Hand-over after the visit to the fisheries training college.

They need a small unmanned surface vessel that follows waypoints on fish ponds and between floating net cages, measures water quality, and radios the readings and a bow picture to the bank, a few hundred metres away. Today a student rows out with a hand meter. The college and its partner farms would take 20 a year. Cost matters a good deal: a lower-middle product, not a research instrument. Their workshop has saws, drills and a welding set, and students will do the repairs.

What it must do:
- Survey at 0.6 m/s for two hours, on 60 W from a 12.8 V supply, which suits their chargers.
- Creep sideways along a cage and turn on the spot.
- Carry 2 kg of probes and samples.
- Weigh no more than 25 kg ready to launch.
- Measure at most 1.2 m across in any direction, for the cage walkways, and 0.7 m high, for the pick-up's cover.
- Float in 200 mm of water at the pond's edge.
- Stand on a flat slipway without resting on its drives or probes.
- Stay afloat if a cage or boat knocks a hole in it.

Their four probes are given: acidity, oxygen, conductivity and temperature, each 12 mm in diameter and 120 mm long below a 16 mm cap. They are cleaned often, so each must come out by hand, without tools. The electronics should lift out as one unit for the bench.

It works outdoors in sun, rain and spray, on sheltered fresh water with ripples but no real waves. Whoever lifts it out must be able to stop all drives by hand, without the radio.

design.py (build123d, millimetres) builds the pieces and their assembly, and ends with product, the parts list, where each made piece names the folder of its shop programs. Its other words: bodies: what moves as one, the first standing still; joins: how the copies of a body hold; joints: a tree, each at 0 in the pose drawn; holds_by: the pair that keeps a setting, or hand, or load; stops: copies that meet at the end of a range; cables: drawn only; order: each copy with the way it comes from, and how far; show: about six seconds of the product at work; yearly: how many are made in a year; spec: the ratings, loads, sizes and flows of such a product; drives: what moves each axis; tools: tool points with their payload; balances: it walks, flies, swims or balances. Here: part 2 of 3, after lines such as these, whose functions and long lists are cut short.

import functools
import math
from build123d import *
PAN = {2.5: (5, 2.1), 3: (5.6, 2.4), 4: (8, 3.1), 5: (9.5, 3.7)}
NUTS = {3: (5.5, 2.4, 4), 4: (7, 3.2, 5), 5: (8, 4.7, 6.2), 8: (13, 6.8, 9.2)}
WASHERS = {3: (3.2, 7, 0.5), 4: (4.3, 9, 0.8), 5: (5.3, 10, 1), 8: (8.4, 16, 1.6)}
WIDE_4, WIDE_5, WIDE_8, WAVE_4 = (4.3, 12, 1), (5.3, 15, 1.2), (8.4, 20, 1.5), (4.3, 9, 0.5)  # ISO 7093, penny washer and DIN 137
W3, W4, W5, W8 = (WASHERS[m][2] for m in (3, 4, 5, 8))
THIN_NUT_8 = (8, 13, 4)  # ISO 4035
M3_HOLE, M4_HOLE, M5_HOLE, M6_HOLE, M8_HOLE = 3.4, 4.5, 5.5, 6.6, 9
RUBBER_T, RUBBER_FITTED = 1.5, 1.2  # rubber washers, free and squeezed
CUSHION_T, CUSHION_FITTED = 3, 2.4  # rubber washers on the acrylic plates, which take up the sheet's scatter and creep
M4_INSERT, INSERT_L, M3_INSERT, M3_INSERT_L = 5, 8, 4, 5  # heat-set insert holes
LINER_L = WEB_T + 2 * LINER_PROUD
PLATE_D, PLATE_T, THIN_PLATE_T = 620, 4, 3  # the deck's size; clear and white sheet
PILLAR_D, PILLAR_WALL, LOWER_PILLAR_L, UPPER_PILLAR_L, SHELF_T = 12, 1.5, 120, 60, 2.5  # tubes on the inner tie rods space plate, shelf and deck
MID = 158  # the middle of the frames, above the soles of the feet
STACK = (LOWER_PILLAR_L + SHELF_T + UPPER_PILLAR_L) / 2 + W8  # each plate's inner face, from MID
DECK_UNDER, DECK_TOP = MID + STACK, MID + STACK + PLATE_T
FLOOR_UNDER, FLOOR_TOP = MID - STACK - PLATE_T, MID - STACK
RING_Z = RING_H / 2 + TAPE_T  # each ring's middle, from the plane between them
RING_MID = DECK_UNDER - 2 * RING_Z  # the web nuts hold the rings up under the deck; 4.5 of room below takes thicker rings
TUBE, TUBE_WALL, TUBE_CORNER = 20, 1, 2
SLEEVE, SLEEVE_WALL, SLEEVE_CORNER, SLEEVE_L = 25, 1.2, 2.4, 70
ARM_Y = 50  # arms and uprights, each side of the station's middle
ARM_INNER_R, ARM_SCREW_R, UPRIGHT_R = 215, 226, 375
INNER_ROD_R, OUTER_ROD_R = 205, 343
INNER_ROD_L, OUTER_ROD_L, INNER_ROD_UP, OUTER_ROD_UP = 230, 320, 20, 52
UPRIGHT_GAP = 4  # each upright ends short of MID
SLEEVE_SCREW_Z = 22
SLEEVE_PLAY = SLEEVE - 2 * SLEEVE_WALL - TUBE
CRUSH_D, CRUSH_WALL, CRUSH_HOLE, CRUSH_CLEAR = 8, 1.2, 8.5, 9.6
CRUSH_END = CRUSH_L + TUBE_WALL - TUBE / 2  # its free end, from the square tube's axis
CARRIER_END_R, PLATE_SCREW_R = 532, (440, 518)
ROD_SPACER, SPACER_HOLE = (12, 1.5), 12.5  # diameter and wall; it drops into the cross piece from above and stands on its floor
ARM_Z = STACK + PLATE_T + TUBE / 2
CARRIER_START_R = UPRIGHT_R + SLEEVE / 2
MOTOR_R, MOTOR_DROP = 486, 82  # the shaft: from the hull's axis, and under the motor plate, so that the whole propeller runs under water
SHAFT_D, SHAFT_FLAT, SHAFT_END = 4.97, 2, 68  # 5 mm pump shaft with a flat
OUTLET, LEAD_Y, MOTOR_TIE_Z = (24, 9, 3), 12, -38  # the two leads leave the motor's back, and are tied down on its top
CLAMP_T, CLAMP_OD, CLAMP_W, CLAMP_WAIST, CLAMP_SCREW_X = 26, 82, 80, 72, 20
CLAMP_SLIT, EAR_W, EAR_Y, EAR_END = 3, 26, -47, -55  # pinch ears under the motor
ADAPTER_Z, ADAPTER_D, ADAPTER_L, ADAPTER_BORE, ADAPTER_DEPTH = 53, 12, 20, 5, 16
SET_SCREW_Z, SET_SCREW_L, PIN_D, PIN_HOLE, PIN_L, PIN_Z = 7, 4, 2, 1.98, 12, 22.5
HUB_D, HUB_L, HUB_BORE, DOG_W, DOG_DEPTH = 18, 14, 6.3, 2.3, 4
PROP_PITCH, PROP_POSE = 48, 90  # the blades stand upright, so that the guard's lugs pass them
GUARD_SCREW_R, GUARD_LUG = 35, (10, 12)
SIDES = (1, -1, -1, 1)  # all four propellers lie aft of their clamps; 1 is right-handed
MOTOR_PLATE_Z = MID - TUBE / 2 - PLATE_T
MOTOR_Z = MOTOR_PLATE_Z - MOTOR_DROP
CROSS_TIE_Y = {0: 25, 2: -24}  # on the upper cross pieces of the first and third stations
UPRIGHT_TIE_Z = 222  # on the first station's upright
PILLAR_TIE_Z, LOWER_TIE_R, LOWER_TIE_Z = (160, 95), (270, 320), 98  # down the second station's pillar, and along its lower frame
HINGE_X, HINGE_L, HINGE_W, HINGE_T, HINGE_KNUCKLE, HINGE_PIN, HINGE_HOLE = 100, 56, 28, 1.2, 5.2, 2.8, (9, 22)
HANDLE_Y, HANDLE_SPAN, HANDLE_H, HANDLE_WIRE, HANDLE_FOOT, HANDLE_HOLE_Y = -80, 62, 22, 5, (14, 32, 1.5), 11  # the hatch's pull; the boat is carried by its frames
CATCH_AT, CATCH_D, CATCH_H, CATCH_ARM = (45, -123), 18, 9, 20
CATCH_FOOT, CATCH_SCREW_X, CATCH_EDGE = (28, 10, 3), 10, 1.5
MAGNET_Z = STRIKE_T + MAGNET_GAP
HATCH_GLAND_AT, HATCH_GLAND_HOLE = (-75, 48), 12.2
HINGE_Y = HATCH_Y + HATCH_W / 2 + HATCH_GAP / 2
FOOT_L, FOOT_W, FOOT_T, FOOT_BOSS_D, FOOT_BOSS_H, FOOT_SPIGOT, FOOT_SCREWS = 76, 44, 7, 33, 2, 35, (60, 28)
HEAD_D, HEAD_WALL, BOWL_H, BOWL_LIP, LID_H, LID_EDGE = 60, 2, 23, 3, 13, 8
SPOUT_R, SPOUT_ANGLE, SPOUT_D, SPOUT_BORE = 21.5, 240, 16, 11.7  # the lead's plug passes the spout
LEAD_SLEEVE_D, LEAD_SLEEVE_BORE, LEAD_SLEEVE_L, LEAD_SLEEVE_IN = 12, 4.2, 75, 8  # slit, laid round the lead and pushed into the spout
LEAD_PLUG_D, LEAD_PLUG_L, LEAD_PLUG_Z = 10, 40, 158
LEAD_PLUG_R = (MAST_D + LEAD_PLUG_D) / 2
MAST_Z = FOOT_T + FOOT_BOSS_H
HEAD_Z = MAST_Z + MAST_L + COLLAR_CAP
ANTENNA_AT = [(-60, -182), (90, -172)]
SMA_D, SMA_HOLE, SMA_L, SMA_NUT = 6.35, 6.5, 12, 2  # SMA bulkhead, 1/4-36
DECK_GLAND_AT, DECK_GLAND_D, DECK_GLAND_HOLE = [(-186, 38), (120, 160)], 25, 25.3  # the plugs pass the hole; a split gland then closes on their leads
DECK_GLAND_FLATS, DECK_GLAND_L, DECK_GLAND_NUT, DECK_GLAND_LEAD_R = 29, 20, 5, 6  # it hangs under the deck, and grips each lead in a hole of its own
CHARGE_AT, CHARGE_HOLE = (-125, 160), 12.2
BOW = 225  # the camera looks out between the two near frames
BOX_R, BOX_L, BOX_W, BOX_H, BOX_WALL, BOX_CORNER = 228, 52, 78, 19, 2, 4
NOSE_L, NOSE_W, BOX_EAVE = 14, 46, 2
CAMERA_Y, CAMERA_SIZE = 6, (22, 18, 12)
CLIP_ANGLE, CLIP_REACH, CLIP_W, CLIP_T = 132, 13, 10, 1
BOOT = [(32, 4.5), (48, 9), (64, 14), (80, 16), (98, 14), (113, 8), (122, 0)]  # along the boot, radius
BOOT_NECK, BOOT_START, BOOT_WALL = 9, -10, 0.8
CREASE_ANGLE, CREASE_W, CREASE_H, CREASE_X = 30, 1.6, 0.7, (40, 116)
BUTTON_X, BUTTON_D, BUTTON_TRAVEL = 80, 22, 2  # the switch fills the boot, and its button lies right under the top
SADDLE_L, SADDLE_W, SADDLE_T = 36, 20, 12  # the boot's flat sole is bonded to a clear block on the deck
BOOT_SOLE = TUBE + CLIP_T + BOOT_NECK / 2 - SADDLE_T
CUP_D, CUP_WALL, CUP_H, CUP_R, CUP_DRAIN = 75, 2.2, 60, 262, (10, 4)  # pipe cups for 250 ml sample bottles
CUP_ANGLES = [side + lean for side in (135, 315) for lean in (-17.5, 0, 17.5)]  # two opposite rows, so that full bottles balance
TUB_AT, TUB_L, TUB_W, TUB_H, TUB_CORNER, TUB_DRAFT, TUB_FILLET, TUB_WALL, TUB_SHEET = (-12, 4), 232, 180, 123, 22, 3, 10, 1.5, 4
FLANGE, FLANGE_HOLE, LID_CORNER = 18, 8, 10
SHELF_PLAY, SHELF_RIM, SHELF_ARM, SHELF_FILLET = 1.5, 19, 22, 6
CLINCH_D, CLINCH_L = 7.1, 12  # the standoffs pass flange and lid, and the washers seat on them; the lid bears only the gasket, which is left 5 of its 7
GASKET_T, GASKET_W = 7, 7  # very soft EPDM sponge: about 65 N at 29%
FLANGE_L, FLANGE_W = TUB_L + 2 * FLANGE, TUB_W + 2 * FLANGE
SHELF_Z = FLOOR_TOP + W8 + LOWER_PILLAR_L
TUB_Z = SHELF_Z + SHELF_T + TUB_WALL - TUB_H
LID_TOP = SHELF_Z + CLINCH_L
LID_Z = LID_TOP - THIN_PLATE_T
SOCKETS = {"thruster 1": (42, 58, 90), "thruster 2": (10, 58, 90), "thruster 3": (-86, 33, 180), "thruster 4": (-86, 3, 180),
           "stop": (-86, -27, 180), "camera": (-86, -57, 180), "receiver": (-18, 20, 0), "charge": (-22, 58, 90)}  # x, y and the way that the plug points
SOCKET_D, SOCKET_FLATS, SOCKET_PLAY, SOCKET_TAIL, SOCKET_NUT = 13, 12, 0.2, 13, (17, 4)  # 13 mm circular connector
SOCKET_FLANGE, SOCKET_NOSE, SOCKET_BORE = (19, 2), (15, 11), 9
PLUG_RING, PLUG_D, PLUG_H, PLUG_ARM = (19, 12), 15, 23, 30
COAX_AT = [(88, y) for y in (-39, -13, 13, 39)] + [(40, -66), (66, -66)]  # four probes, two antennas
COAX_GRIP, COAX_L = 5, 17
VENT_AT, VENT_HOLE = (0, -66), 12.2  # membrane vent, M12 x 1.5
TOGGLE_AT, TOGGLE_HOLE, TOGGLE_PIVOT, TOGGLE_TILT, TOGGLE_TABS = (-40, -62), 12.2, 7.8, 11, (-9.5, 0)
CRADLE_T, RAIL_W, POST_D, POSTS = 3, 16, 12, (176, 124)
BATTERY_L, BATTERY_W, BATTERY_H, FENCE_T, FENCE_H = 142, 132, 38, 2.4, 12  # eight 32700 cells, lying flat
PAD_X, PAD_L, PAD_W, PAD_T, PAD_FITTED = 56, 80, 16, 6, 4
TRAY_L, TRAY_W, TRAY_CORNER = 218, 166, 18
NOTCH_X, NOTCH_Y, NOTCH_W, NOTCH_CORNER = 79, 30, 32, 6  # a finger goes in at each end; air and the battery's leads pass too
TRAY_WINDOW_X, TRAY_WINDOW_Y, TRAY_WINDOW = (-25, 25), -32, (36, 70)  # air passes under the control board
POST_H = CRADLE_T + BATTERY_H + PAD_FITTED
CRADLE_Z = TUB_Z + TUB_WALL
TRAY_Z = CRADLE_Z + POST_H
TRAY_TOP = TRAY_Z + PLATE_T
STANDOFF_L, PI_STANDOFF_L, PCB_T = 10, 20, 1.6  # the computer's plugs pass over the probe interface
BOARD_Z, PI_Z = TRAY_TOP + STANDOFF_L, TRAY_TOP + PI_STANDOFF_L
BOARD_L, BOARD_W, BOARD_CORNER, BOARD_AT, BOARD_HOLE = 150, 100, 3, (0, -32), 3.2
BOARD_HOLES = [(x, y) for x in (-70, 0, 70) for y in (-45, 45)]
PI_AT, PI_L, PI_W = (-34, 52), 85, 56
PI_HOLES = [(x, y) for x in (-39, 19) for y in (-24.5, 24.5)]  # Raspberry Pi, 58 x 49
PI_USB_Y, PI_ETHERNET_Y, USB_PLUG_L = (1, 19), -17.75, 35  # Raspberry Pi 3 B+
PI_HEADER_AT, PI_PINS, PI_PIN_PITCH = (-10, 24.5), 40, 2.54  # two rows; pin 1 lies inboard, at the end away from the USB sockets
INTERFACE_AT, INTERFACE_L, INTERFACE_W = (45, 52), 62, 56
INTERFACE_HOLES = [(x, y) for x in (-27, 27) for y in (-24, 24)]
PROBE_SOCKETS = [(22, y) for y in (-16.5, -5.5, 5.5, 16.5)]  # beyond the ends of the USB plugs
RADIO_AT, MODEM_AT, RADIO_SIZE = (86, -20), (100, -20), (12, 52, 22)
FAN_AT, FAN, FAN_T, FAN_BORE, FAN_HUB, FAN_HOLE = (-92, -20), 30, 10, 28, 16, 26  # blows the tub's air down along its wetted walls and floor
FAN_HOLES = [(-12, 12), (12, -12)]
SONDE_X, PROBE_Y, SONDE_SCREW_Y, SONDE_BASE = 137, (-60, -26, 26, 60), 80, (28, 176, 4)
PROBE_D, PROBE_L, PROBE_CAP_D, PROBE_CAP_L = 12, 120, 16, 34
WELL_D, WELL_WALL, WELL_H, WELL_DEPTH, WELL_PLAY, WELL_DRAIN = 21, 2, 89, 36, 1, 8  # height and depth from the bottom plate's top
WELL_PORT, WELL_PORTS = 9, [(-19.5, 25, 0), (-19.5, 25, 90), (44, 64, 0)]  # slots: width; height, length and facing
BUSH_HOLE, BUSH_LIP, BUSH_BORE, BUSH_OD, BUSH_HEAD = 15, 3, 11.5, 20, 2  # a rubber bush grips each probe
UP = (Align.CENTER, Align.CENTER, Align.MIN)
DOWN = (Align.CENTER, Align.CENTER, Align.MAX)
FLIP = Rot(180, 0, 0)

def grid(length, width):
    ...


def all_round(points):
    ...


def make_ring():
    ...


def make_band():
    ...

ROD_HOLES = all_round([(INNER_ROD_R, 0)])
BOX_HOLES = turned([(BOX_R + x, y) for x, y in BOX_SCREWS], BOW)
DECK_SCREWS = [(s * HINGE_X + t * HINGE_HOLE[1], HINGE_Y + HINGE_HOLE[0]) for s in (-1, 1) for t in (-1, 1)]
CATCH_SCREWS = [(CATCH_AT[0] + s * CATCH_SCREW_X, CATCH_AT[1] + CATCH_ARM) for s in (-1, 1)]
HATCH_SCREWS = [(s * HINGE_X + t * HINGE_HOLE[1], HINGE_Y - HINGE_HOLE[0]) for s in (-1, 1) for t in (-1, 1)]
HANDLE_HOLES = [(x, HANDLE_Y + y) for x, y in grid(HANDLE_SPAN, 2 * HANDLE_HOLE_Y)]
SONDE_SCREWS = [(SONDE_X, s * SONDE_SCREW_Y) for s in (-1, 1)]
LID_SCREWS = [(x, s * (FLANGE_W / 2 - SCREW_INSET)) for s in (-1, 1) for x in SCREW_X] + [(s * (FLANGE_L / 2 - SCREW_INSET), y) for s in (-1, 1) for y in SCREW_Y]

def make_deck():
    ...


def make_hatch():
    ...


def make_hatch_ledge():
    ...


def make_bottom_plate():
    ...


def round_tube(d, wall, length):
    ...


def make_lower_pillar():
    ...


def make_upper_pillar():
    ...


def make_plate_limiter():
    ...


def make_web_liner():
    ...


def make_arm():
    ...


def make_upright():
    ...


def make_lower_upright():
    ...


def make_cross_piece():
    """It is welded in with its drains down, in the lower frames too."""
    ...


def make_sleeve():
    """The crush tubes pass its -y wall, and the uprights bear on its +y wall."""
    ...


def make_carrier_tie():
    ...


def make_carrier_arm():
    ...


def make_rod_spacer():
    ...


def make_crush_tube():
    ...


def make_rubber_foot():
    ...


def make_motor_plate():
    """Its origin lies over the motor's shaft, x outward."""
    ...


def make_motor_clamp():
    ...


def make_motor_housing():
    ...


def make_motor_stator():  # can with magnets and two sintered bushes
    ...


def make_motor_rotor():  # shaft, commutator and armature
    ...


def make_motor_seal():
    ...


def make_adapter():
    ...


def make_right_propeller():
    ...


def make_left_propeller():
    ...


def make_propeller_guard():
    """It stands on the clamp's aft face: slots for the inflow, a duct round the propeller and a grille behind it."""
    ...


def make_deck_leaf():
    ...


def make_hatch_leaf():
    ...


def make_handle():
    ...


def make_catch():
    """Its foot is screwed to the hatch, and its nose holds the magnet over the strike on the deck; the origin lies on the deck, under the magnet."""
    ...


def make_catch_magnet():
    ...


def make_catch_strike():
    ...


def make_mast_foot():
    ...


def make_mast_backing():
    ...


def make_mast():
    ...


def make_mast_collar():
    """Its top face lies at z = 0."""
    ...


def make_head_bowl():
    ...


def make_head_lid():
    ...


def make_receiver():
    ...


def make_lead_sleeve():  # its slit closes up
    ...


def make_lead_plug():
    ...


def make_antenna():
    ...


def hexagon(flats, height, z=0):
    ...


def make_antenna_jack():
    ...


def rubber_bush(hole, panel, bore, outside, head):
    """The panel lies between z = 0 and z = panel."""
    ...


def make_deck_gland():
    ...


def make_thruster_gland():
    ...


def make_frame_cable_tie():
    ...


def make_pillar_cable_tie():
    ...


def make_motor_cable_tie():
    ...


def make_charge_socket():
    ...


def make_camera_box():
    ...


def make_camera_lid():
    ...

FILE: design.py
def make_camera():
    with BuildPart() as camera:
        Box(*CAMERA_SIZE, align=(Align.MAX, Align.CENTER, Align.MIN))
        with Locations(Plane.YZ * Pos(0, CAMERA_SIZE[2] / 2)):
            Cylinder(4.5, 1.5, align=UP)
    return camera.part


def boot_body(inset):
    """Along x, on the axis of its neck, with a flat sole."""
    line = [(x, r - inset) for x, r in BOOT[:-1]] + [(BOOT[-1][0] - inset, 0)]
    with BuildPart() as body:
        with BuildSketch(Plane.XZ):
            with BuildLine():
                Spline(*line, tangents=((1, 0), (0.3, -1)))
                Polyline(line[0], (BOOT_START, line[0][1]), (BOOT_START, 0), line[-1])
            make_face()
        revolve(axis=Axis.X)
        split(bisect_by=Plane.XY.offset(inset - BOOT_SOLE))
    return body.part


def make_boot():
    outside, room, proud = boot_body(0), boot_body(BOOT_WALL), boot_body(-CREASE_H)
    with BuildPart() as boot:
        with Locations(Pos(CREASE_X[0], 0, 0) * Rot(CREASE_ANGLE, 0, 0)):  # the fold along its side
            Box(CREASE_X[1] - CREASE_X[0], BUTTON_D, CREASE_W, align=(Align.MIN, Align.MIN, Align.CENTER))
        add(proud, mode=Mode.INTERSECT)
        add(outside)
        add(room, mode=Mode.SUBTRACT)
    return boot.part


def make_stop_switch():
    room = boot_body(BOOT_WALL)
    with BuildPart() as switch:
        add(room)
        with Locations((BUTTON_X, 0, 0)):
            Cylinder(BUTTON_D / 2 + 0.1, BUTTON_D, align=UP, mode=Mode.SUBTRACT)
    return switch.part


def make_stop_button():
    room = boot_body(BOOT_WALL + 0.2)
    with BuildPart() as button:
        with Locations((BUTTON_X, 0, BUTTON_TRAVEL)):
            Cylinder(BUTTON_D / 2, BUTTON_D, align=UP)
        add(room, mode=Mode.INTERSECT)
    return button.part


def make_switch_saddle():
    with BuildPart() as saddle:
        with BuildSketch():
            RectangleRounded(SADDLE_L, SADDLE_W, 6)
        extrude(amount=SADDLE_T)
    return saddle.part


def make_bottle_cup():
    """The deck is its floor; the drain faces the rim."""
    pipe = round_tube(CUP_D, CUP_WALL, CUP_H)
    with BuildPart() as cup:
        add(pipe)
        with Locations((CUP_D / 2, 0, 0)):
            Box(4 * CUP_WALL, *CUP_DRAIN, align=UP, mode=Mode.SUBTRACT)
    return cup.part


def make_p_clip():
    with BuildPart() as clip:
        with BuildSketch(Plane.YZ):
            with Locations((CLIP_REACH, BOOT_NECK / 2 + CLIP_T)):
                Circle(BOOT_NECK / 2 + CLIP_T)
            with Locations((-CLIP_W / 2, 0)):
                Rectangle(CLIP_REACH + CLIP_W / 2, CLIP_T, align=(Align.MIN, Align.MIN))
            with Locations((CLIP_REACH, BOOT_NECK / 2 + CLIP_T)):
                Circle(BOOT_NECK / 2, mode=Mode.SUBTRACT)
        extrude(amount=CLIP_W / 2, both=True)
        Hole(M5_HOLE / 2)
    return clip.part


def make_hatch_gland():
    """M12; the sealing face lies on z = 0, the thread points down."""
    body, cap = hexagon(17, 6), hexagon(17, 6, 7)
    with BuildPart() as gland:
        Cylinder(8.2, 17, align=UP)
        fillet(gland.edges().group_by(Axis.Z)[-1], 3.4)
        add([body, cap])
        Cylinder(12 / 2, 11, align=DOWN)
        Hole(4.2 / 2)
    return gland.part


def make_vent():
    head = hexagon(17, 7)
    with BuildPart() as vent:
        add(head)
        Cylinder(12 / 2, 10, align=DOWN)
    return vent.part


# ---- Tub pieces
def tub_body(inset):
    """What the tub's outside encloses, or with an inset its room; the floor's underside lies at z = 0."""
    top = TUB_H + TUB_WALL
    lean = math.tan(math.radians(TUB_DRAFT)) * (TUB_H - TUB_WALL - inset)
    with BuildPart() as body:
        with BuildSketch(Plane.XY.offset(inset)):
            RectangleRounded(TUB_L - 2 * (lean + inset), TUB_W - 2 * (lean + inset), TUB_CORNER - lean - inset)
        extrude(amount=top - inset, taper=-TUB_DRAFT)
        fillet(body.faces().sort_by(Axis.Z)[0].edges(), TUB_FILLET - inset)
    return body.part


def round_the_tub(grow):
    with BuildSketch() as outline:
        RectangleRounded(TUB_L + 2 * grow, TUB_W + 2 * grow, TUB_CORNER + grow)
    return outline.sketch


def make_tub():
    outside, room = tub_body(0), tub_body(TUB_WALL)
    with BuildPart() as tub:
        add(outside)
        split(bisect_by=Plane.XY.offset(TUB_H), keep=Keep.BOTTOM)
        with Locations((0, 0, TUB_H)):
            Box(FLANGE_L, FLANGE_W, TUB_WALL, align=DOWN)
        add(room, mode=Mode.SUBTRACT)
        with Locations(*[(x, y, TUB_H) for x, y in LID_SCREWS]):
            Hole(FLANGE_HOLE / 2, TUB_WALL)
    return tub.part


def make_shelf():
    """A frame under the tub's flange, with an arm to each inner tie rod; its origin lies on the hull's axis."""
    outside, opening = round_the_tub(SHELF_RIM), round_the_tub(SHELF_PLAY)
    with BuildPart() as shelf:
        with BuildSketch() as flat:
            with Locations(TUB_AT):
                add(outside)
            for angle in (0, 90):
                Rectangle(2 * INNER_ROD_R + SHELF_ARM, SHELF_ARM, rotation=angle)
            fillet([v for v in flat.vertices() if min(abs(v.X), abs(v.Y)) < SHELF_ARM], SHELF_FILLET)
            with Locations(TUB_AT):
                add(opening, mode=Mode.SUBTRACT)
                with Locations(*LID_SCREWS):
                    Circle(CLINCH_D / 2, mode=Mode.SUBTRACT)
            with Locations(*ROD_HOLES):
                Circle(M8_HOLE / 2, mode=Mode.SUBTRACT)
        extrude(amount=SHELF_T)
    return shelf.part


def make_gasket():
    """It runs round the tub's rim, inside the screws; it is drawn at its free thickness."""
    outside, inside = round_the_tub(GASKET_W - 1), round_the_tub(-1)
    with BuildPart() as gasket:
        with BuildSketch():
            add(outside)
            add(inside, mode=Mode.SUBTRACT)
        extrude(amount=GASKET_T)
    return gasket.part


def socket_section(play):
    """Two flats keep the socket from turning."""
    with BuildSketch() as section:
        Circle((SOCKET_D + play) / 2)
        Rectangle(2 * SOCKET_D, SOCKET_FLATS + play, mode=Mode.INTERSECT)
    return section.sketch


def make_tub_lid():
    """White and opaque, so that it shades what the tub holds."""
    hole = socket_section(SOCKET_PLAY)
    with BuildPart() as lid:
        with BuildSketch():
            RectangleRounded(FLANGE_L, FLANGE_W, LID_CORNER)
            with Locations(*[Pos(x, y) * Rot(0, 0, angle) for x, y, angle in SOCKETS.values()]):
                add(hole, mode=Mode.SUBTRACT)
            for d, places in [(FLANGE_HOLE, LID_SCREWS), (SMA_HOLE, COAX_AT), (VENT_HOLE, [VENT_AT]), (TOGGLE_HOLE, [TOGGLE_AT])]:
                with Locations(*places):
                    Circle(d / 2, mode=Mode.SUBTRACT)
        extrude(amount=THIN_PLATE_T)
    return lid.part


def make_socket():
    """Its flange seats at z = 0; the contacts are left out"""
    tail = socket_section(0)
    with BuildPart() as socket:
        extrude(tail, amount=-SOCKET_TAIL)
        for d, height in (SOCKET_FLANGE, SOCKET_NOSE):
            Cylinder(d / 2, height, align=UP)
        with Locations((0, 0, SOCKET_NOSE[1])):
            Hole(SOCKET_BORE / 2, SOCKET_NOSE[1] - SOCKET_FLANGE[1])
            chamfer(socket.edges().group_by(Axis.Z)[-1], 0.5)
            with Locations((SOCKET_BORE / 2, 0)):  # keyway
                Box(2, 1.6, SOCKET_NOSE[1] - SOCKET_FLANGE[1], align=DOWN, mode=Mode.SUBTRACT)
    return socket.part


def make_plug():
    seat, foot = SOCKET_NOSE[1], SOCKET_FLANGE[1] + 1
    with BuildPart() as plug:
        with Locations((0, 0, foot)):
            Cylinder(PLUG_RING[0] / 2, PLUG_RING[1], align=UP)
            chamfer(plug.edges().filter_by(GeomType.CIRCLE), 0.5)
            Cylinder(PLUG_D / 2, PLUG_H + PLUG_D / 2 - foot, align=UP)
        fillet(plug.edges().group_by(Axis.Z)[-1], 3)
        with Locations(Plane.YZ * Pos(0, PLUG_H)):
            Cylinder(PLUG_D / 2 - 1, PLUG_ARM, align=UP)
        Cylinder(SOCKET_NOSE[0] / 2, seat, align=UP, mode=Mode.SUBTRACT)
        with Locations((0, 0, seat)):
            Cylinder(SOCKET_BORE / 2 - 0.1, seat - foot, align=DOWN)
            with Locations((SOCKET_BORE / 2, 0)):  # key
                Box(1.6, 1.3, seat - foot, align=DOWN)
    return plug.part


def make_coax_plug():
    """SMA; its nut's mouth lies at z = 0."""
    nut = hexagon(8, 8)
    with BuildPart() as plug:
        add(nut)
        Cylinder(2.5, COAX_L, align=UP)
        Cylinder(SMA_D / 2, COAX_GRIP, align=UP, mode=Mode.SUBTRACT)
    return plug.part


def make_cradle():
    room = BATTERY_L + 1, BATTERY_W + 1
    with BuildPart() as cradle:
        with BuildSketch():  # two rails keep the battery off the floor
            with Locations((0, -POSTS[1] / 2), (0, POSTS[1] / 2)):
                SlotCenterToCenter(POSTS[0], RAIL_W)
        extrude(amount=CRADLE_T)
        with BuildSketch():
            RectangleRounded(room[0] + 2 * FENCE_T, room[1] + 2 * FENCE_T, 3 + FENCE_T)
            RectangleRounded(*room, 3, mode=Mode.SUBTRACT)
        extrude(amount=FENCE_H)
        with Locations(*grid(*POSTS)):
            Cylinder(POST_D / 2, POST_H, align=UP)
            with Locations((0, 0, POST_H)):
                Hole(M4_INSERT / 2, INSERT_L + 2)
    return cradle.part


def make_battery():
    with BuildPart() as battery:
        Box(BATTERY_L, BATTERY_W, BATTERY_H, align=UP)
        fillet(battery.edges(), 5)
    return battery.part


def make_battery_pad():
    with BuildPart() as pad:
        with BuildSketch():
            RectangleRounded(PAD_W, PAD_L, 3)
        extrude(amount=PAD_T)
    return pad.part


def shifted(points, by):
    return [(x + by[0], y + by[1]) for x, y in points]


M3_STANDOFFS = shifted(BOARD_HOLES, BOARD_AT) + shifted(INTERFACE_HOLES, INTERFACE_AT)
PI_STANDOFFS, FAN_SCREWS = shifted(PI_HOLES, PI_AT), shifted(FAN_HOLES, FAN_AT)


def make_tray():
    with BuildPart() as tray:
        with BuildSketch():
            RectangleRounded(TRAY_L, TRAY_W, TRAY_CORNER)
            with Locations((-TRAY_L / 2, NOTCH_Y), (TRAY_L / 2, NOTCH_Y)):
                RectangleRounded(TRAY_L - 2 * NOTCH_X, NOTCH_W, NOTCH_CORNER, mode=Mode.SUBTRACT)
            with Locations(*[(x, TRAY_WINDOW_Y) for x in TRAY_WINDOW_X]):
                RectangleRounded(*TRAY_WINDOW, NOTCH_CORNER, mode=Mode.SUBTRACT)
            for d, places in [(M4_HOLE, grid(*POSTS)), (M3_HOLE, M3_STANDOFFS + FAN_SCREWS), (3, PI_STANDOFFS), (FAN_HOLE, [FAN_AT])]:
                with Locations(*places):
                    Circle(d / 2, mode=Mode.SUBTRACT)
        extrude(amount=PLATE_T)
    return tray.part


def bare_board(length, width, holes, d):
    with BuildPart() as board:
        with BuildSketch():
            RectangleRounded(length, width, BOARD_CORNER)
            with Locations(*holes):
                Circle(d / 2, mode=Mode.SUBTRACT)
        extrude(amount=PCB_T)
    return board.part


def make_control_board():
    return bare_board(BOARD_L, BOARD_W, BOARD_HOLES, BOARD_HOLE)


def make_computer():
    board = bare_board(PI_L, PI_W, PI_HOLES, 2.75)
    with BuildPart() as computer:
        add(board)
        for x, y, size in [*[(34, y, (17, 13, 16)) for y in PI_USB_Y], (32, PI_ETHERNET_Y, (21, 16, 13.5)), (*PI_HEADER_AT, (50, 5, 8.5)), (-13, 3, (15, 15, 7))]:  # USB, Ethernet, header, heat sink
            with Locations((x, y, PCB_T)):
                Box(*size, align=UP)
    return computer.part


def make_probe_interface():
    board = bare_board(INTERFACE_L, INTERFACE_W, INTERFACE_HOLES, BOARD_HOLE)
    with BuildPart() as interface:
        add(board)
        with Locations((0, 0, PCB_T)):
            with Locations(*PROBE_SOCKETS):
                Cylinder(3.2, 10, align=UP)
                with Locations((-22, 0)):
                    Box(26, 9, 7, align=UP)
    return interface.part


def make_radio():
    with BuildPart() as radio:
        Box(*RADIO_SIZE, align=UP)
        fillet(radio.edges().filter_by(Axis.Z), 2)
        with Locations((0, -RADIO_SIZE[1] / 2, RADIO_SIZE[2] / 2)):
            Cylinder(SMA_D / 2, 12, rotation=(90, 0, 0))
    return radio.part


def make_fan():  # frame and rotor are drawn as one
    with BuildPart() as fan:
        with BuildSketch():
            RectangleRounded(FAN, FAN, 2.5)
            Circle(FAN_BORE / 2, mode=Mode.SUBTRACT)
            with Locations(*FAN_HOLES):
                Circle(3.2 / 2, mode=Mode.SUBTRACT)
            Circle(FAN_HUB / 2)
        extrude(amount=FAN_T)
        with PolarLocations((FAN_HUB + FAN_BORE) / 4, 4):  # struts
            Box((FAN_BORE - FAN_HUB) / 2 + 1, 2, 1.5, align=UP)
        with Locations((0, 0, 0.6 * FAN_T)), PolarLocations(FAN_HUB / 2 + 2, 7):  # blades
            Box(6, 8, 0.8, rotation=(40, 0, 0))
    return fan.part


def make_main_switch():
    """The case's top seats under the lid at z = 0."""
    with BuildPart() as switch:
        Box(29, 17.5, 20, align=DOWN)
        Cylinder(6, 12, align=UP)
        with Locations((0, 0, 3)):
            Cylinder(4.37, 9, align=UP, mode=Mode.SUBTRACT)
        with Locations(*[(x, 0, -20) for x in TOGGLE_TABS]):
            Box(0.8, 6.3, 8, align=DOWN)
    return switch.part


def make_main_switch_lever():
    with BuildPart() as lever:
        with Locations(Location((0, 0, TOGGLE_PIVOT), (0, -TOGGLE_TILT, 0))):
            Sphere(4.32)
            Cone(2, 2.6, 14, align=UP)
        fillet(lever.edges().sort_by(Axis.Z)[-1], 2)
    return lever.part


# ---- Probe pieces
def probe_well():
    """A slotted tube, shut below but for a drain; the probe's tip stands in its lower slots, under the bottom plate."""
    r, bore, floor = WELL_D / 2, WELL_D / 2 - WELL_WALL, WELL_WALL - WELL_DEPTH
    with BuildPart() as well:
        with BuildSketch(Plane.XZ):
            Polygon((WELL_DRAIN / 2, -WELL_DEPTH), (r - 1, -WELL_DEPTH), (r, 1 - WELL_DEPTH), (r, WELL_H), (BUSH_HOLE / 2, WELL_H), (BUSH_HOLE / 2, WELL_H - BUSH_LIP),
                    (bore, WELL_H - BUSH_LIP), (bore, floor), (WELL_DRAIN / 2, floor), align=None)
        revolve(axis=Axis.Z)
        for z, length, angle in WELL_PORTS:
            with BuildSketch(Plane.YZ.rotated((0, 0, angle))):
                with Locations((0, z)):
                    SlotOverall(length, WELL_PORT, rotation=90)
            extrude(amount=WELL_D, both=True, mode=Mode.SUBTRACT)
    return well.part


def make_probe_holder():
    """Its base stands on the bottom plate at z = 0."""
    well, row = probe_well(), [(0, y) for y in PROBE_Y]
    with BuildPart() as holder:
        with BuildSketch():
            RectangleRounded(*SONDE_BASE[:2], 8)
            with Locations(*row):
                Circle(WELL_D / 2 - WELL_WALL, mode=Mode.SUBTRACT)
            with Locations((0, -SONDE_SCREW_Y), (0, SONDE_SCREW_Y)):
                Circle(M4_HOLE / 2, mode=Mode.SUBTRACT)
        extrude(amount=SONDE_BASE[2])
        with Locations(*row):
            add(well)
    return holder.part


def make_probe_bush():
    return rubber_bush(BUSH_HOLE, BUSH_LIP, BUSH_BORE, BUSH_OD, BUSH_HEAD)


def make_probe():
    """The cap's shoulder lies at z = 0."""
    with BuildPart() as probe:
        Cylinder(PROBE_D / 2, PROBE_L, align=DOWN)
        fillet(probe.edges().group_by(Axis.Z)[0], 4)
        Cylinder(PROBE_CAP_D / 2, PROBE_CAP_L, align=UP)
        Cylinder(3, PROBE_CAP_L + 8, align=UP)
    return probe.part


# ---- Standard parts
@functools.cache
def make_pan_screw(m, length):
    head, high = PAN[m]
    with BuildPart() as screw:
        Cylinder(head / 2, high, align=UP)
        fillet(screw.edges().group_by(Axis.Z)[-1], 0.5 * high)
        with Locations((0, 0, high)):
            Box(0.9 * m, 0.2 * m, 0.5 * high, align=DOWN, mode=Mode.SUBTRACT)
            Box(0.2 * m, 0.9 * m, 0.5 * high, align=DOWN, mode=Mode.SUBTRACT)
        Cylinder(m / 2, length, align=DOWN)
        chamfer(screw.edges().group_by(Axis.Z)[0], 0.12 * m)
    return screw.part


def make_set_screw():
    socket = hexagon(1.5, -1.6)
    with BuildPart() as screw:
        Cylinder(3 / 2, SET_SCREW_L, align=DOWN)
        chamfer(screw.edges().group_by(Axis.Z)[0], 0.36)
        add(socket, mode=Mode.SUBTRACT)
    return screw.part


@functools.cache
def make_nut(m, locking=False):
    flats, high, over = NUTS[m]
    prism = hexagon(flats, high)
    with BuildPart() as nut:
        add(prism)
        if locking:
            Cylinder(0.45 * flats, over, align=UP)
        Hole(m / 2)
    return nut.part


def make_panel_nut(d, flats, high):
    prism = hexagon(flats, high)
    with BuildPart() as nut:
        add(prism)
        Hole(d / 2)
    return nut.part


@functools.cache
def make_washer(size):
    bore, outside, thick = WASHERS.get(size, size)
    with BuildPart() as washer:
        Cylinder(outside / 2, thick, align=UP)
        Hole(bore / 2)
    return washer.part


def make_rubber_washer(bore, outside, thick=RUBBER_T, fitted=RUBBER_FITTED):
    """Drawn at its free thickness; its lower seat lies at z = 0."""
    with BuildPart() as washer:
        with Locations((0, 0, fitted / 2)):
            Cylinder(outside / 2, thick)
        Hole(bore / 2)
    return washer.part


def make_rod(d, length):
    with BuildPart() as rod:
        Cylinder(d / 2, length, align=DOWN)
        chamfer(rod.edges().filter_by(GeomType.CIRCLE), 0.08 * d)
    return rod.part


def make_drive_pin():
    with BuildPart() as pin:
        Cylinder(PIN_D / 2, PIN_L, align=UP)
        chamfer(pin.edges().filter_by(GeomType.CIRCLE), 0.2)
    return pin.part


def make_insert(m, outside, length):
    with BuildPart() as insert:
        Cylinder(outside / 2, length, align=DOWN)
        Hole(m / 2)
    return insert.part


def make_clinch_standoff():
    return round_tube(CLINCH_D, (CLINCH_D - 4) / 2, CLINCH_L)


# ---- Places
def up(z):
    return Pos(0, 0, z)


def on(points, z):
    return [Pos(x, y, z) for x, y in points]


def under(points, z):
    return [Pos(x, y, z) * FLIP for x, y in points]


STATIONS = [Rot(0, 0, 90 * k) for k in range(4)]
RINGS = [up(RING_MID - RING_Z), up(RING_MID + RING_Z)]
CARRIERS = [s * up(MID) for s in STATIONS]
HALVES = [c * FLIP for c in CARRIERS] + CARRIERS  # four below, then four above
PAIR = (-ARM_Y, ARM_Y)
ARM_SEATS = [h * Pos(ARM_SCREW_R, y, ARM_Z) for h in HALVES for y in PAIR]
CLIP_SEAT = 13  # the arm screw that also holds the stop switch's clip
SLEEVES = [c * Pos(UPRIGHT_R, y - SLEEVE_PLAY / 2, 0) for c in CARRIERS for y in PAIR]
SLEEVE_SEATS = [c * Pos(UPRIGHT_R, y, z) * Rot(-90, 0, 0) for c in CARRIERS for y in PAIR for z in (-SLEEVE_SCREW_Z, SLEEVE_SCREW_Z)]  # on the uprights' axes, z toward the wall that they bear on
SLEEVE_ENDS = [(p * up(-CRUSH_END) * FLIP, p * up(TUBE / 2 + SLEEVE_WALL)) for p in SLEEVE_SEATS]  # on the crush tube, and on that wall
SLEEVE_HEADS = [ends[k // 2 % 2] for k, ends in enumerate(SLEEVE_ENDS)]  # all heads lie outside the fork, all nuts inside
SLEEVE_NUTS = [ends[1 - k // 2 % 2] for k, ends in enumerate(SLEEVE_ENDS)]
PLATE_SEATS = [c * Pos(r, y, 0) for c in CARRIERS for y in PAIR for r in PLATE_SCREW_R]
OUTER_SEATS = [h * Pos(OUTER_ROD_R, 0, 0) for h in HALVES]
CROSSES = [c * Pos(OUTER_ROD_R, 0, z) for z in (-ARM_Z, ARM_Z) for c in CARRIERS]
WEB_SEATS = [up(RING_MID - MID) * p * up(RING_Z + LINER_L / 2) for p in OUTER_SEATS]

INNER_SEATS = [h * Pos(INNER_ROD_R, 0, STACK + PLATE_T) for h in HALVES]
THRUSTERS = [s * Location(Plane((MOTOR_R, 0, MOTOR_Z), x_dir=(-side, 0, 0), z_dir=(0, side, 0))) for s, side in zip(STATIONS, SIDES)]
ROTORS = [t * Rot(0, 0, -side * PROP_POSE) for t, side in zip(THRUSTERS, SIDES)]
ADAPTERS = [r * up(ADAPTER_Z) for r in ROTORS]
CLAMP_SEATS = [s * Pos(MOTOR_R + x, 0, MOTOR_PLATE_Z) for s in STATIONS for x in (-CLAMP_SCREW_X, CLAMP_SCREW_X)]
PINCH_SEATS = [t * Pos(0, EAR_Y, 0) * Rot(0, -side * 90, 0) for t, side in zip(THRUSTERS, SIDES)]
GUARD_SEATS = [t * Pos(x, 0, CLAMP_T / 2) * FLIP for t in THRUSTERS for x in (-GUARD_SCREW_R, GUARD_SCREW_R)]  # on the clamps' aft faces, z toward the screws' heads
CUPS = [Rot(0, 0, angle) * Pos(CUP_R, 0, DECK_TOP) for angle in CUP_ANGLES]
HINGES = on([(-HINGE_X, HINGE_Y), (HINGE_X, HINGE_Y)], DECK_TOP)
HINGE_SCREWS = DECK_SCREWS + HATCH_SCREWS
CATCH = Pos(*CATCH_AT, DECK_TOP)
DECK_GLANDS = on(DECK_GLAND_AT, DECK_UNDER)
HEAD = up(DECK_TOP + HEAD_Z) * Rot(0, 0, SPOUT_ANGLE)
BOX = Rot(0, 0, BOW) * Pos(BOX_R, 0, DECK_TOP)
CLIP = Pos(-ARM_SCREW_R, -ARM_Y, DECK_TOP + TUBE) * Rot(0, 0, CLIP_ANGLE)
STOP = CLIP * Pos(0, CLIP_REACH, BOOT_NECK / 2 + CLIP_T)
TUB = Pos(*TUB_AT, 0)
SOCKET_SEATS = {name: TUB * Pos(x, y, LID_TOP + RUBBER_FITTED) * Rot(0, 0, angle) for name, (x, y, angle) in SOCKETS.items()}
THRUSTER_SOCKETS = [SOCKET_SEATS[f"thruster {k}"] for k in range(1, 5)]
COAX_SEATS = [TUB * p for p in on(COAX_AT, LID_Z)]
VENT_SEAT = TUB * Pos(*VENT_AT, LID_TOP)
TOGGLE = TUB * Pos(*TOGGLE_AT, LID_Z)
SONDE = Pos(SONDE_X, 0, FLOOR_TOP)
PROBES = [SONDE * Pos(0, y, WELL_H + BUSH_HEAD) for y in PROBE_Y]


def tie_seat(station, at, along, wires):
    """On a tube's axis: z is the way that the wires run, y the side that they lie on."""
    return STATIONS[station] * Location(Plane(at, x_dir=Vector(wires).cross(Vector(along)), z_dir=along))


OUTWARD, ACROSS, UPWARD, DOWNWARD = (1, 0, 0), (0, -1, 0), (0, 0, 1), (0, 0, -1)
CROSS_TIES = [tie_seat(k, (OUTER_ROD_R, y, MID + ARM_Z), ACROSS, UPWARD) for k, y in CROSS_TIE_Y.items()]
UPRIGHT_TIE = tie_seat(0, (UPRIGHT_R, -ARM_Y, UPRIGHT_TIE_Z), DOWNWARD, (0, 1, 0))
PILLAR_TIES = [tie_seat(1, (INNER_ROD_R, 0, z), DOWNWARD, (0, 1, 0)) for z in PILLAR_TIE_Z]
LOWER_TIES = [*[tie_seat(1, (r, ARM_Y, MID - ARM_Z), OUTWARD, UPWARD) for r in LOWER_TIE_R], tie_seat(1, (UPRIGHT_R, ARM_Y, LOWER_TIE_Z), UPWARD, ACROSS)]
FRAME_TIES = [*CROSS_TIES, UPRIGHT_TIE, *LOWER_TIES]
MOTOR_TIES = [t * up(MOTOR_TIE_Z) * Rot(0, 180, 0) for t in THRUSTERS]

if __name__ == "__main__":
    ring, band, lower_pillar, upper_pillar = make_ring(), make_band(), make_lower_pillar(), make_upper_pillar()
    arm, upright, cross, sleeve, tie, carrier_arm = make_arm(), make_upright(), make_cross_piece(), make_sleeve(), make_carrier_tie(), make_carrier_arm()
    motor_plate, clamp, adapter, right, left = make_motor_plate(), make_motor_clamp(), make_adapter(), make_right_propeller(), make_left_propeller()
    housing, stator, rotor, seal = make_motor_housing(), make_motor_stator(), make_motor_rotor(), make_motor_seal()
    deck_leaf, hatch_leaf, antenna, jack = make_deck_leaf(), make_hatch_leaf(), make_antenna(), make_antenna_jack()
    outer_rod, inner_rod, pin, set_screw = make_rod(8, OUTER_ROD_L), make_rod(8, INNER_ROD_L), make_drive_pin(), make_set_screw()
    insert, foot_insert, rubber_foot = make_insert(4, M4_INSERT, INSERT_L), make_insert(3, M3_INSERT, M3_INSERT_L), make_rubber_foot()
    socket, plug, coax_plug, clinch, pad = make_socket(), make_plug(), make_coax_plug(), make_clinch_standoff(), make_battery_pad()
    small_seal, socket_seal, handle_seal = make_rubber_washer(12, 16), make_rubber_washer(SOCKET_D, 18), make_rubber_washer(3, 6)
    jack_nut, socket_nut, thin_nut = make_panel_nut(SMA_D, 8, SMA_NUT), make_panel_nut(SOCKET_D, *SOCKET_NUT), make_panel_nut(*THIN_NUT_8)
    rod_spacer, probe, probe_bush = make_rod_spacer(), make_probe(), make_probe_bush()
    lower_upright, crush_tube, limiter, liner = make_lower_upright(), make_crush_tube(), make_plate_limiter(), make_web_liner()
    small_cushion, large_cushion = (make_rubber_washer(bore, washer[1], CUSHION_T, CUSHION_FITTED) for bore, washer in ((CRUSH_D, WIDE_5), (ROD_SPACER[0], WIDE_8)))
    frame_tie, pillar_tie, motor_tie = make_frame_cable_tie(), make_pillar_cable_tie(), make_motor_cable_tie()
    gland_nut = make_panel_nut(DECK_GLAND_D, DECK_GLAND_FLATS, DECK_GLAND_NUT)
    standoff, pi_standoff = make_panel_nut(3, 5.5, STANDOFF_L), make_panel_nut(2.5, 5, PI_STANDOFF_L)
    guard, cup = make_propeller_guard(), make_bottle_cup()
    assembly = Compound(children=[
        up(FLOOR_UNDER) * make_bottom_plate(),  # Bottom plate-1
        *[r * ring for r in RINGS],  # Lifebuoy ring
        *[r * s * Rot(0, 0, 45) * band for r in RINGS for s in STATIONS],  # Reflective tape
        *[p * up(-LINER_L) * liner for p in WEB_SEATS],  # Web liner
        up(DECK_UNDER) * make_deck(),  # Deck-1
        *[h * Pos(ARM_INNER_R, y, ARM_Z) * arm for h in HALVES for y in PAIR],  # Frame arm
        *[h * Pos(UPRIGHT_R, y, UPRIGHT_GAP) * upright for h in HALVES[4:] for y in PAIR],  # Upright
        *[h * Pos(UPRIGHT_R, y, UPRIGHT_GAP) * lower_upright for h in HALVES[:4] for y in PAIR],  # Lower upright
        *[p * cross for p in CROSSES],  # Cross piece
        *[p * up(TUBE_WALL - TUBE / 2) * rod_spacer for p in CROSSES],  # Rod spacer
        *[p * up(-CRUSH_END) * crush_tube for p in ARM_SEATS + SLEEVE_SEATS + PLATE_SEATS],  # Crush tube
        *[p * up(-CRUSH_END) * small_cushion for p in ARM_SEATS + PLATE_SEATS],  # Cushion washer
        *[p * up(TUBE / 2 + CLIP_T * (k == CLIP_SEAT)) * make_washer(5) for k, p in enumerate(ARM_SEATS)],  # Arm head washer
        *[p * up(TUBE / 2 + CLIP_T * (k == CLIP_SEAT) + W5) * make_pan_screw(5, 40) for k, p in enumerate(ARM_SEATS)],  # Arm screw
        *[p * up(-CRUSH_END) * FLIP * make_washer(WIDE_5) for p in ARM_SEATS],  # Arm washer
        *[p * up(-CRUSH_END - WIDE_5[2]) * FLIP * make_nut(5, True) for p in ARM_SEATS],  # Arm nut
        *[p * up(ARM_Z + TUBE / 2 + OUTER_ROD_UP) * outer_rod for p in OUTER_SEATS[4:]],  # Outer tie rod
        *[p * make_washer(8) for p in WEB_SEATS],  # Web washer
        *[p * up(W8) * make_nut(8, True) for p in WEB_SEATS],  # Web nut
        *[p * up(ARM_Z - TUBE / 2) * FLIP * make_washer(8) for p in OUTER_SEATS],  # Counter washer
        *[p * up(ARM_Z - TUBE / 2 - W8) * FLIP * thin_nut for p in OUTER_SEATS],  # Counter nut
        *[p * up(ARM_Z + TUBE / 2) * make_washer(8) for p in OUTER_SEATS],  # Frame washer
        *[p * up(ARM_Z + TUBE / 2 + W8) * make_nut(8, True) for p in OUTER_SEATS],  # Frame nut
        *[p * rubber_foot for p in on(all_round([(OUTER_ROD_R, 0)]), 0)],  # Rubber foot
        *[p * up(INNER_ROD_UP) * inner_rod for p in INNER_SEATS[4:]],  # Inner tie rod
        *[p * up(-PLATE_T) * limiter for p in INNER_SEATS],  # Plate limiter
        *[p * large_cushion for p in INNER_SEATS],  # Plate cushion washer
        *[p * up(CUSHION_FITTED) * make_washer(WIDE_8) for p in INNER_SEATS],  # Plate washer
        *[p * up(CUSHION_FITTED + WIDE_8[2]) * make_nut(8, True) for p in INNER_SEATS],  # Plate nut
        *[p * up(-PLATE_T) * FLIP * make_washer(8) for p in INNER_SEATS],  # Backing washer
        *[p * lower_pillar for p in on(ROD_HOLES, FLOOR_TOP + W8)],  # Lower pillar
        up(SHELF_Z) * make_shelf(),  # Shelf-1
        *[TUB * p * clinch for p in on(LID_SCREWS, SHELF_Z)],  # Shelf standoff
        *[p * upper_pillar for p in on(ROD_HOLES, SHELF_Z + SHELF_T)],  # Upper pillar
        *[p * sleeve for p in SLEEVES],  # Sleeve
        *[c * Pos(UPRIGHT_R, -SLEEVE_PLAY / 2, 0) * tie for c in CARRIERS],  # Carrier tie
        *[c * Pos(CARRIER_START_R, y, 0) * carrier_arm for c in CARRIERS for y in PAIR],  # Carrier arm
        *[p * up(W5) * make_pan_screw(5, 40) for p in SLEEVE_HEADS],  # Sleeve screw
        *[p * make_washer(5) for p in SLEEVE_HEADS + SLEEVE_NUTS],  # Sleeve washer
        *[p * up(W5) * make_nut(5, True) for p in SLEEVE_NUTS],  # Sleeve nut
        *[s * Pos(MOTOR_R, 0, MOTOR_PLATE_Z) * motor_plate for s in STATIONS],  # Motor plate
        *[p * up(TUBE / 2 + WIDE_5[2]) * make_pan_screw(5, 40) for p in PLATE_SEATS],  # Carrier screw
        *[p * up(TUBE / 2) * make_washer(WIDE_5) for p in PLATE_SEATS],  # Carrier top washer
        *[p * up(-CRUSH_END) * FLIP * make_washer(WIDE_5) for p in PLATE_SEATS],  # Carrier washer
        *[p * up(-CRUSH_END - WIDE_5[2]) * FLIP * make_nut(5, True) for p in PLATE_SEATS],  # Carrier nut
        *[t * clamp for t in THRUSTERS],  # Motor clamp
        *[p * insert for p in CLAMP_SEATS],  # Clamp insert
        *[p * up(PLATE_T) * make_washer(4) for p in CLAMP_SEATS],  # Clamp washer
        *[p * up(PLATE_T + W4) * make_washer(WAVE_4) for p in CLAMP_SEATS],  # Clamp lock washer
        *[p * up(PLATE_T + W4 + WAVE_4[2]) * make_pan_screw(4, 14) for p in CLAMP_SEATS],  # Clamp screw
        *[p * up(EAR_W / 2) * make_pan_screw(5, 35) for p in PINCH_SEATS],  # Pinch screw
        *[p * up(-EAR_W / 2) * FLIP * make_nut(5, True) for p in PINCH_SEATS],  # Pinch nut
        *[t * housing for t in THRUSTERS],  # Thruster motor housing
        *[t * stator for t in THRUSTERS],  # Thruster motor stator
        *[t * seal for t in THRUSTERS],  # Thruster motor seal
        *[r * rotor for r in ROTORS],  # Thruster motor rotor
        *[a * adapter for a in ADAPTERS],  # Shaft adapter
        *[a * Pos(0, SHAFT_FLAT + SET_SCREW_L, SET_SCREW_Z) * Rot(-90, 0, 0) * set_screw for a in ADAPTERS],  # Set screw, thread lock
        *[a * Pos(0, PIN_L / 2, PIN_Z) * Rot(90, 0, 0) * pin for a in ADAPTERS],  # Drive pin
        *[a * up(ADAPTER_L) * right for a, side in zip(ADAPTERS, SIDES) if side > 0],  # Right propeller
        *[a * up(ADAPTER_L) * left for a, side in zip(ADAPTERS, SIDES) if side < 0],  # Left propeller
        *[a * up(ADAPTER_L + HUB_L) * make_washer(5) for a in ADAPTERS],  # Hub washer
        *[a * up(ADAPTER_L + HUB_L + W5) * make_nut(5, True) for a in ADAPTERS],  # Hub nut
        *[t * guard for t in THRUSTERS],  # Propeller guard
        *[p * insert for p in GUARD_SEATS],  # Guard insert
        *[p * up(CLAMP_T) * make_washer(4) for p in GUARD_SEATS],  # Guard washer
        *[p * up(CLAMP_T + W4) * make_washer(WAVE_4) for p in GUARD_SEATS],  # Guard lock washer
        *[p * up(CLAMP_T + W4 + WAVE_4[2]) * make_pan_screw(4, 35) for p in GUARD_SEATS],  # Guard screw
        *[p * frame_tie for p in FRAME_TIES],  # Frame cable tie
        *[p * pillar_tie for p in PILLAR_TIES],  # Pillar cable tie
        *[p * motor_tie for p in MOTOR_TIES],  # Motor cable tie
        up(DECK_UNDER) * make_hatch(),  # Hatch-1
        up(DECK_UNDER - PLATE_T) * make_hatch_ledge(),  # Hatch ledge-1
        *[h * deck_leaf for h in HINGES],  # Hinge deck leaf
        *[h * hatch_leaf for h in HINGES],  # Hinge hatch leaf
        *[p * make_washer(3) for p in under(HINGE_SCREWS, DECK_UNDER)],  # Hinge washer
        *[p * make_pan_screw(3, 12) for p in under(HINGE_SCREWS, DECK_UNDER - W3)],  # Hinge screw
        *[p * make_nut(3, True) for p in on(HINGE_SCREWS, DECK_TOP + HINGE_T)],  # Hinge nut
        Pos(0, HANDLE_Y, DECK_TOP) * make_handle(),  # Handle-1
        *[p * handle_seal for p in on(HANDLE_HOLES, DECK_TOP + HANDLE_FOOT[2])],  # Handle seal
        *[p * make_pan_screw(3, 12) for p in on(HANDLE_HOLES, DECK_TOP + HANDLE_FOOT[2] + RUBBER_FITTED)],  # Handle screw
        *[p * make_washer(3) for p in under(HANDLE_HOLES, DECK_UNDER)],  # Handle washer
        *[p * make_nut(3, True) for p in under(HANDLE_HOLES, DECK_UNDER - W3)],  # Handle nut
        CATCH * make_catch(),  # Catch-1
        CATCH * up(MAGNET_Z) * make_catch_magnet(),  # Catch magnet-1
        CATCH * make_catch_strike(),  # Catch strike-1
        *[p * make_pan_screw(3, 12) for p in on(CATCH_SCREWS, DECK_TOP + CATCH_FOOT[2])],  # Catch screw
        *[p * make_washer(3) for p in under(CATCH_SCREWS, DECK_UNDER)],  # Catch washer
        *[p * make_nut(3, True) for p in under(CATCH_SCREWS, DECK_UNDER - W3)],  # Catch nut
        Pos(*HATCH_GLAND_AT, DECK_TOP) * small_seal,  # Hatch gland seal-1
        Pos(*HATCH_GLAND_AT, DECK_TOP + RUBBER_FITTED) * make_hatch_gland(),  # Hatch gland-1
        Pos(*HATCH_GLAND_AT, DECK_UNDER) * FLIP * make_panel_nut(12, 17, 5),  # Hatch gland nut-1
        up(DECK_TOP) * make_mast_foot(),  # Mast foot-1
        *[p * foot_insert for p in under(grid(*FOOT_SCREWS), DECK_TOP)],  # Foot insert
        up(DECK_UNDER - THIN_PLATE_T) * make_mast_backing(),  # Mast backing-1
        *[p * make_washer(3) for p in under(grid(*FOOT_SCREWS), DECK_UNDER - THIN_PLATE_T)],  # Foot washer
        *[p * make_pan_screw(3, 12) for p in under(grid(*FOOT_SCREWS), DECK_UNDER - THIN_PLATE_T - W3)],  # Foot screw
        up(DECK_TOP + MAST_Z) * make_mast(),  # Mast-1
        HEAD * make_mast_collar(),  # Mast collar-1
        HEAD * make_head_bowl(),  # Head bowl-1
        HEAD * up(BOWL_H - 1) * make_receiver(),  # Satellite receiver-1
        HEAD * up(BOWL_H) * make_head_lid(),  # Head lid-1
        HEAD * Pos(SPOUT_R, 0, LEAD_SLEEVE_IN) * make_lead_sleeve(),  # Lead sleeve-1
        HEAD * Pos(LEAD_PLUG_R, 0, LEAD_PLUG_Z - HEAD_Z) * make_lead_plug(),  # Lead plug-1
        *[p * jack for p in on(ANTENNA_AT, DECK_UNDER)],  # Antenna jack
        *[p * jack_nut for p in on(ANTENNA_AT, DECK_TOP)],  # Antenna jack nut
        *[p * antenna for p in on(ANTENNA_AT, DECK_TOP + SMA_NUT)],  # Antenna
        DECK_GLANDS[0] * make_deck_gland(),  # Deck gland-1
        DECK_GLANDS[1] * make_thruster_gland(),  # Thruster gland-1
        *[p * up(PLATE_T) * gland_nut for p in DECK_GLANDS],  # Deck gland nut
        Pos(*CHARGE_AT, DECK_TOP) * make_charge_socket(),  # Charging socket-1
        Pos(*CHARGE_AT, DECK_UNDER) * FLIP * make_panel_nut(12, 14, 2.5),  # Charging socket nut-1
        BOX * make_camera_box(),  # Camera box-1
        BOX * Pos(BOX_L / 2 + NOSE_L, CAMERA_Y, BOX_WALL) * make_camera(),  # Camera-1
        BOX * up(BOX_H) * make_camera_lid(),  # Camera lid-1
        *[p * make_pan_screw(3, 35) for p in on(BOX_HOLES, DECK_TOP + BOX_H + THIN_PLATE_T)],  # Box screw
        *[p * make_washer(3) for p in under(BOX_HOLES, DECK_UNDER)],  # Box washer
        *[p * make_nut(3, True) for p in under(BOX_HOLES, DECK_UNDER - W3)],  # Box nut
        CLIP * make_p_clip(),  # P-clip-1
        STOP * make_boot(),  # Stop switch boot-1
        STOP * make_stop_switch(),  # Stop switch-1
        STOP * make_stop_button(),  # Stop button-1
        STOP * Pos(BUTTON_X, 0, -BOOT_SOLE - SADDLE_T) * make_switch_saddle(),  # Switch saddle-1
        *[p * cup for p in CUPS],  # Bottle cup
        TUB * up(TUB_Z) * make_tub(),  # Tub-1
        TUB * up(TUB_Z + TUB_H) * make_gasket(),  # Tub gasket-1
        TUB * up(LID_Z) * make_tub_lid(),  # Tub lid-1
        *[TUB * p * make_washer(WIDE_4) for p in on(LID_SCREWS, LID_TOP)],  # Lid washer
        *[TUB * p * make_washer(WAVE_4) for p in on(LID_SCREWS, LID_TOP + WIDE_4[2])],  # Lid lock washer
        *[TUB * p * make_pan_screw(4, 12) for p in on(LID_SCREWS, LID_TOP + WIDE_4[2] + WAVE_4[2])],  # Lid screw
        VENT_SEAT * small_seal,  # Vent seal-1
        VENT_SEAT * up(RUBBER_FITTED) * make_vent(),  # Pressure vent-1
        VENT_SEAT * up(-THIN_PLATE_T) * FLIP * make_panel_nut(12, 17, 5),  # Pressure vent nut-1
        *[p * up(-RUBBER_FITTED) * socket_seal for p in SOCKET_SEATS.values()],  # Socket seal
        *[p * up(-RUBBER_FITTED - THIN_PLATE_T) * FLIP * socket_nut for p in SOCKET_SEATS.values()],  # Socket nut
        *[p * socket for p in THRUSTER_SOCKETS],  # Thruster socket
        *[p * plug for p in THRUSTER_SOCKETS],  # Thruster plug
        SOCKET_SEATS["stop"] * socket,  # Stop socket-1
        SOCKET_SEATS["stop"] * plug,  # Stop plug-1
        SOCKET_SEATS["camera"] * socket,  # Camera socket-1
        SOCKET_SEATS["camera"] * plug,  # Camera plug-1
        SOCKET_SEATS["receiver"] * socket,  # Receiver socket-1
        SOCKET_SEATS["receiver"] * plug,  # Receiver plug-1
        SOCKET_SEATS["charge"] * socket,  # Charge lead socket-1
        SOCKET_SEATS["charge"] * plug,  # Charge lead plug-1
        *[p * jack for p in COAX_SEATS],  # Lid jack
        *[p * up(THIN_PLATE_T) * jack_nut for p in COAX_SEATS],  # Lid jack nut
        *[p * up(SMA_L - COAX_GRIP) * coax_plug for p in COAX_SEATS],  # Coaxial plug
        TOGGLE * make_main_switch(),  # Main switch-1
        TOGGLE * make_main_switch_lever(),  # Main switch lever-1
        TOGGLE * up(THIN_PLATE_T) * make_panel_nut(12, 14, 2.5),  # Main switch nut-1
        TUB * up(CRADLE_Z) * make_cradle(),  # Battery cradle-1
        *[TUB * p * insert for p in on(grid(*POSTS), TRAY_Z)],  # Cradle insert
        TUB * up(CRADLE_Z + CRADLE_T) * make_battery(),  # Battery-1
        *[TUB * Pos(x, 0, TRAY_Z - PAD_T) * pad for x in (-PAD_X, PAD_X)],  # Battery pad
        TUB * up(TRAY_Z) * make_tray(),  # Tray-1
        *[TUB * p * make_washer(4) for p in on(grid(*POSTS), TRAY_TOP)],  # Tray washer
        *[TUB * p * make_washer(WAVE_4) for p in on(grid(*POSTS), TRAY_TOP + W4)],  # Tray lock washer
        *[TUB * p * make_pan_screw(4, 14) for p in on(grid(*POSTS), TRAY_TOP + W4 + WAVE_4[2])],  # Tray screw
        *[TUB * p * standoff for p in on(M3_STANDOFFS, TRAY_TOP)],  # Standoff
        *[TUB * p * make_pan_screw(3, 8) for p in under(M3_STANDOFFS, TRAY_Z)],  # Standoff screw
        *[TUB * p * make_pan_screw(3, 6) for p in on(M3_STANDOFFS, BOARD_Z + PCB_T)],  # Board screw
        *[TUB * p * pi_standoff for p in on(PI_STANDOFFS, TRAY_TOP)],  # Computer standoff
        *[TUB * p * make_pan_screw(2.5, 8) for p in under(PI_STANDOFFS, TRAY_Z)],  # Computer standoff screw
        *[TUB * p * make_pan_screw(2.5, 8) for p in on(PI_STANDOFFS, PI_Z + PCB_T)],  # Computer screw
        TUB * Pos(*BOARD_AT, BOARD_Z) * make_control_board(),  # Control board-1
        TUB * Pos(*PI_AT, PI_Z) * make_computer(),  # Computer-1
        TUB * Pos(*INTERFACE_AT, BOARD_Z) * make_probe_interface(),  # Probe interface-1
        TUB * Pos(*RADIO_AT, TRAY_TOP) * make_radio(),  # Telemetry radio-1
        TUB * Pos(*MODEM_AT, TRAY_TOP) * make_radio(),  # Cellular modem-1
        TUB * Pos(*FAN_AT, TRAY_TOP) * make_fan(),  # Fan-1
        *[TUB * p * make_pan_screw(3, 20) for p in on(FAN_SCREWS, TRAY_TOP + FAN_T)],  # Fan screw
        *[TUB * p * make_nut(3, True) for p in under(FAN_SCREWS, TRAY_Z)],  # Fan nut
        SONDE * make_probe_holder(),  # Probe holder-1
        *[p * make_pan_screw(4, 16) for p in on(SONDE_SCREWS, FLOOR_TOP + SONDE_BASE[2])],  # Holder screw
        *[p * make_washer(4) for p in under(SONDE_SCREWS, FLOOR_UNDER)],  # Holder washer
        *[p * make_nut(4, True) for p in under(SONDE_SCREWS, FLOOR_UNDER - W4)],  # Holder nut
        *[p * up(-BUSH_HEAD - BUSH_LIP) * probe_bush for p in PROBES],  # Probe bush
        PROBES[0] * probe,  # pH probe-1
        PROBES[1] * probe,  # Oxygen probe-1
        PROBES[2] * probe,  # Conductivity probe-1
        PROBES[3] * probe,  # Temperature probe-1
    ])


# ---- Product
def copies(name, count, first=0):
    return [f"{name}-{k + 1}" for k in range(first, first + count)]


def spot(place, x=0, y=0, z=0):
    return [round(v, 2) for v in (place * Pos(x, y, z)).position]


def way(place, x=0, y=0, z=1):
    return [round(v, 4) for v in (place * Pos(x, y, z)).position - place.position]


def made(folder, material, finish, **more):
    return {"folder": folder, "material": material, "finish": finish, **more}


def bought(name, material, finish, grams, **more):
    return {"bought": name, "material": material, "finish": finish, "grams": grams, **more}


def stainless(name):
    return {"bought": name, "material": "stainless steel 316", "finish": "stainless steel"}


def thread(male, d, pitch, start, end):
    return [{"male": male, "d": d, "pitch": pitch, "from": [0, 0, start], "to": [0, 0, end]}]


STEEL, BLACK = "mild steel S235", "black paint"
LIFEBUOY = "lifebuoy ring 720 x 440 x 90, 2.5 kg, foam-filled polyethylene, with four reflective bands"
MOTOR = "submersible pump motor, size 775, brushed with suppression capacitors, 12 V 3 A, 0.1 N m at 2500 rpm, 3300 rpm free, shaft 5 mm"
HINGE = "butt hinge 56 x 28 x 1.2, stainless, 2 screws a leaf"
STOP_SWITCH = "pear switch, latching, 12 V 3 A, 1 NC, sealed in a rubber boot"
MAIN_SWITCH = "sealed panel toggle switch with M12 bush, O-ring and nut, on-off, 10 A, IP67"
JACK, SOCKET = "SMA bulkhead jack with O-ring, nut and pigtail", "DC barrel socket, panel 5.5 x 2.5, M12, sealed with cap, 24 V 5 A"
HATCH_GLAND = "cable gland M12 x 1.5, long thread, cable 3.5 to 7 mm, nylon, IP68"
VENT_PLUG = "pressure equalising plug M12 x 1.5 with PTFE membrane and nut, IP68"
# Each kind of lead has its own number of pins, so that no plug enters a wrong socket.
CONNECTORS = {"Thruster": "2 pins, 13 A", "Stop": "3 pins, 13 A", "Receiver": "4 pins, 5 A", "Charge lead": "5 pins, 5 A", "Camera": "7 pins, 5 A"}
PIECES = {
    "Lifebuoy ring": bought(LIFEBUOY, "HDPE", "#e8140f plastic", 2472),
    "Reflective tape": bought(LIFEBUOY, "PVC", "#9a9ca0 plastic", 7, flexible=True),
    "Web liner": made("web_liner", "HDPE", "#e8140f plastic"),
    "Deck": made("deck", "acrylic", "clear"),
    "Hatch": made("hatch", "acrylic", "clear"),
    "Hatch ledge": made("hatch_ledge", "acrylic", "clear"),
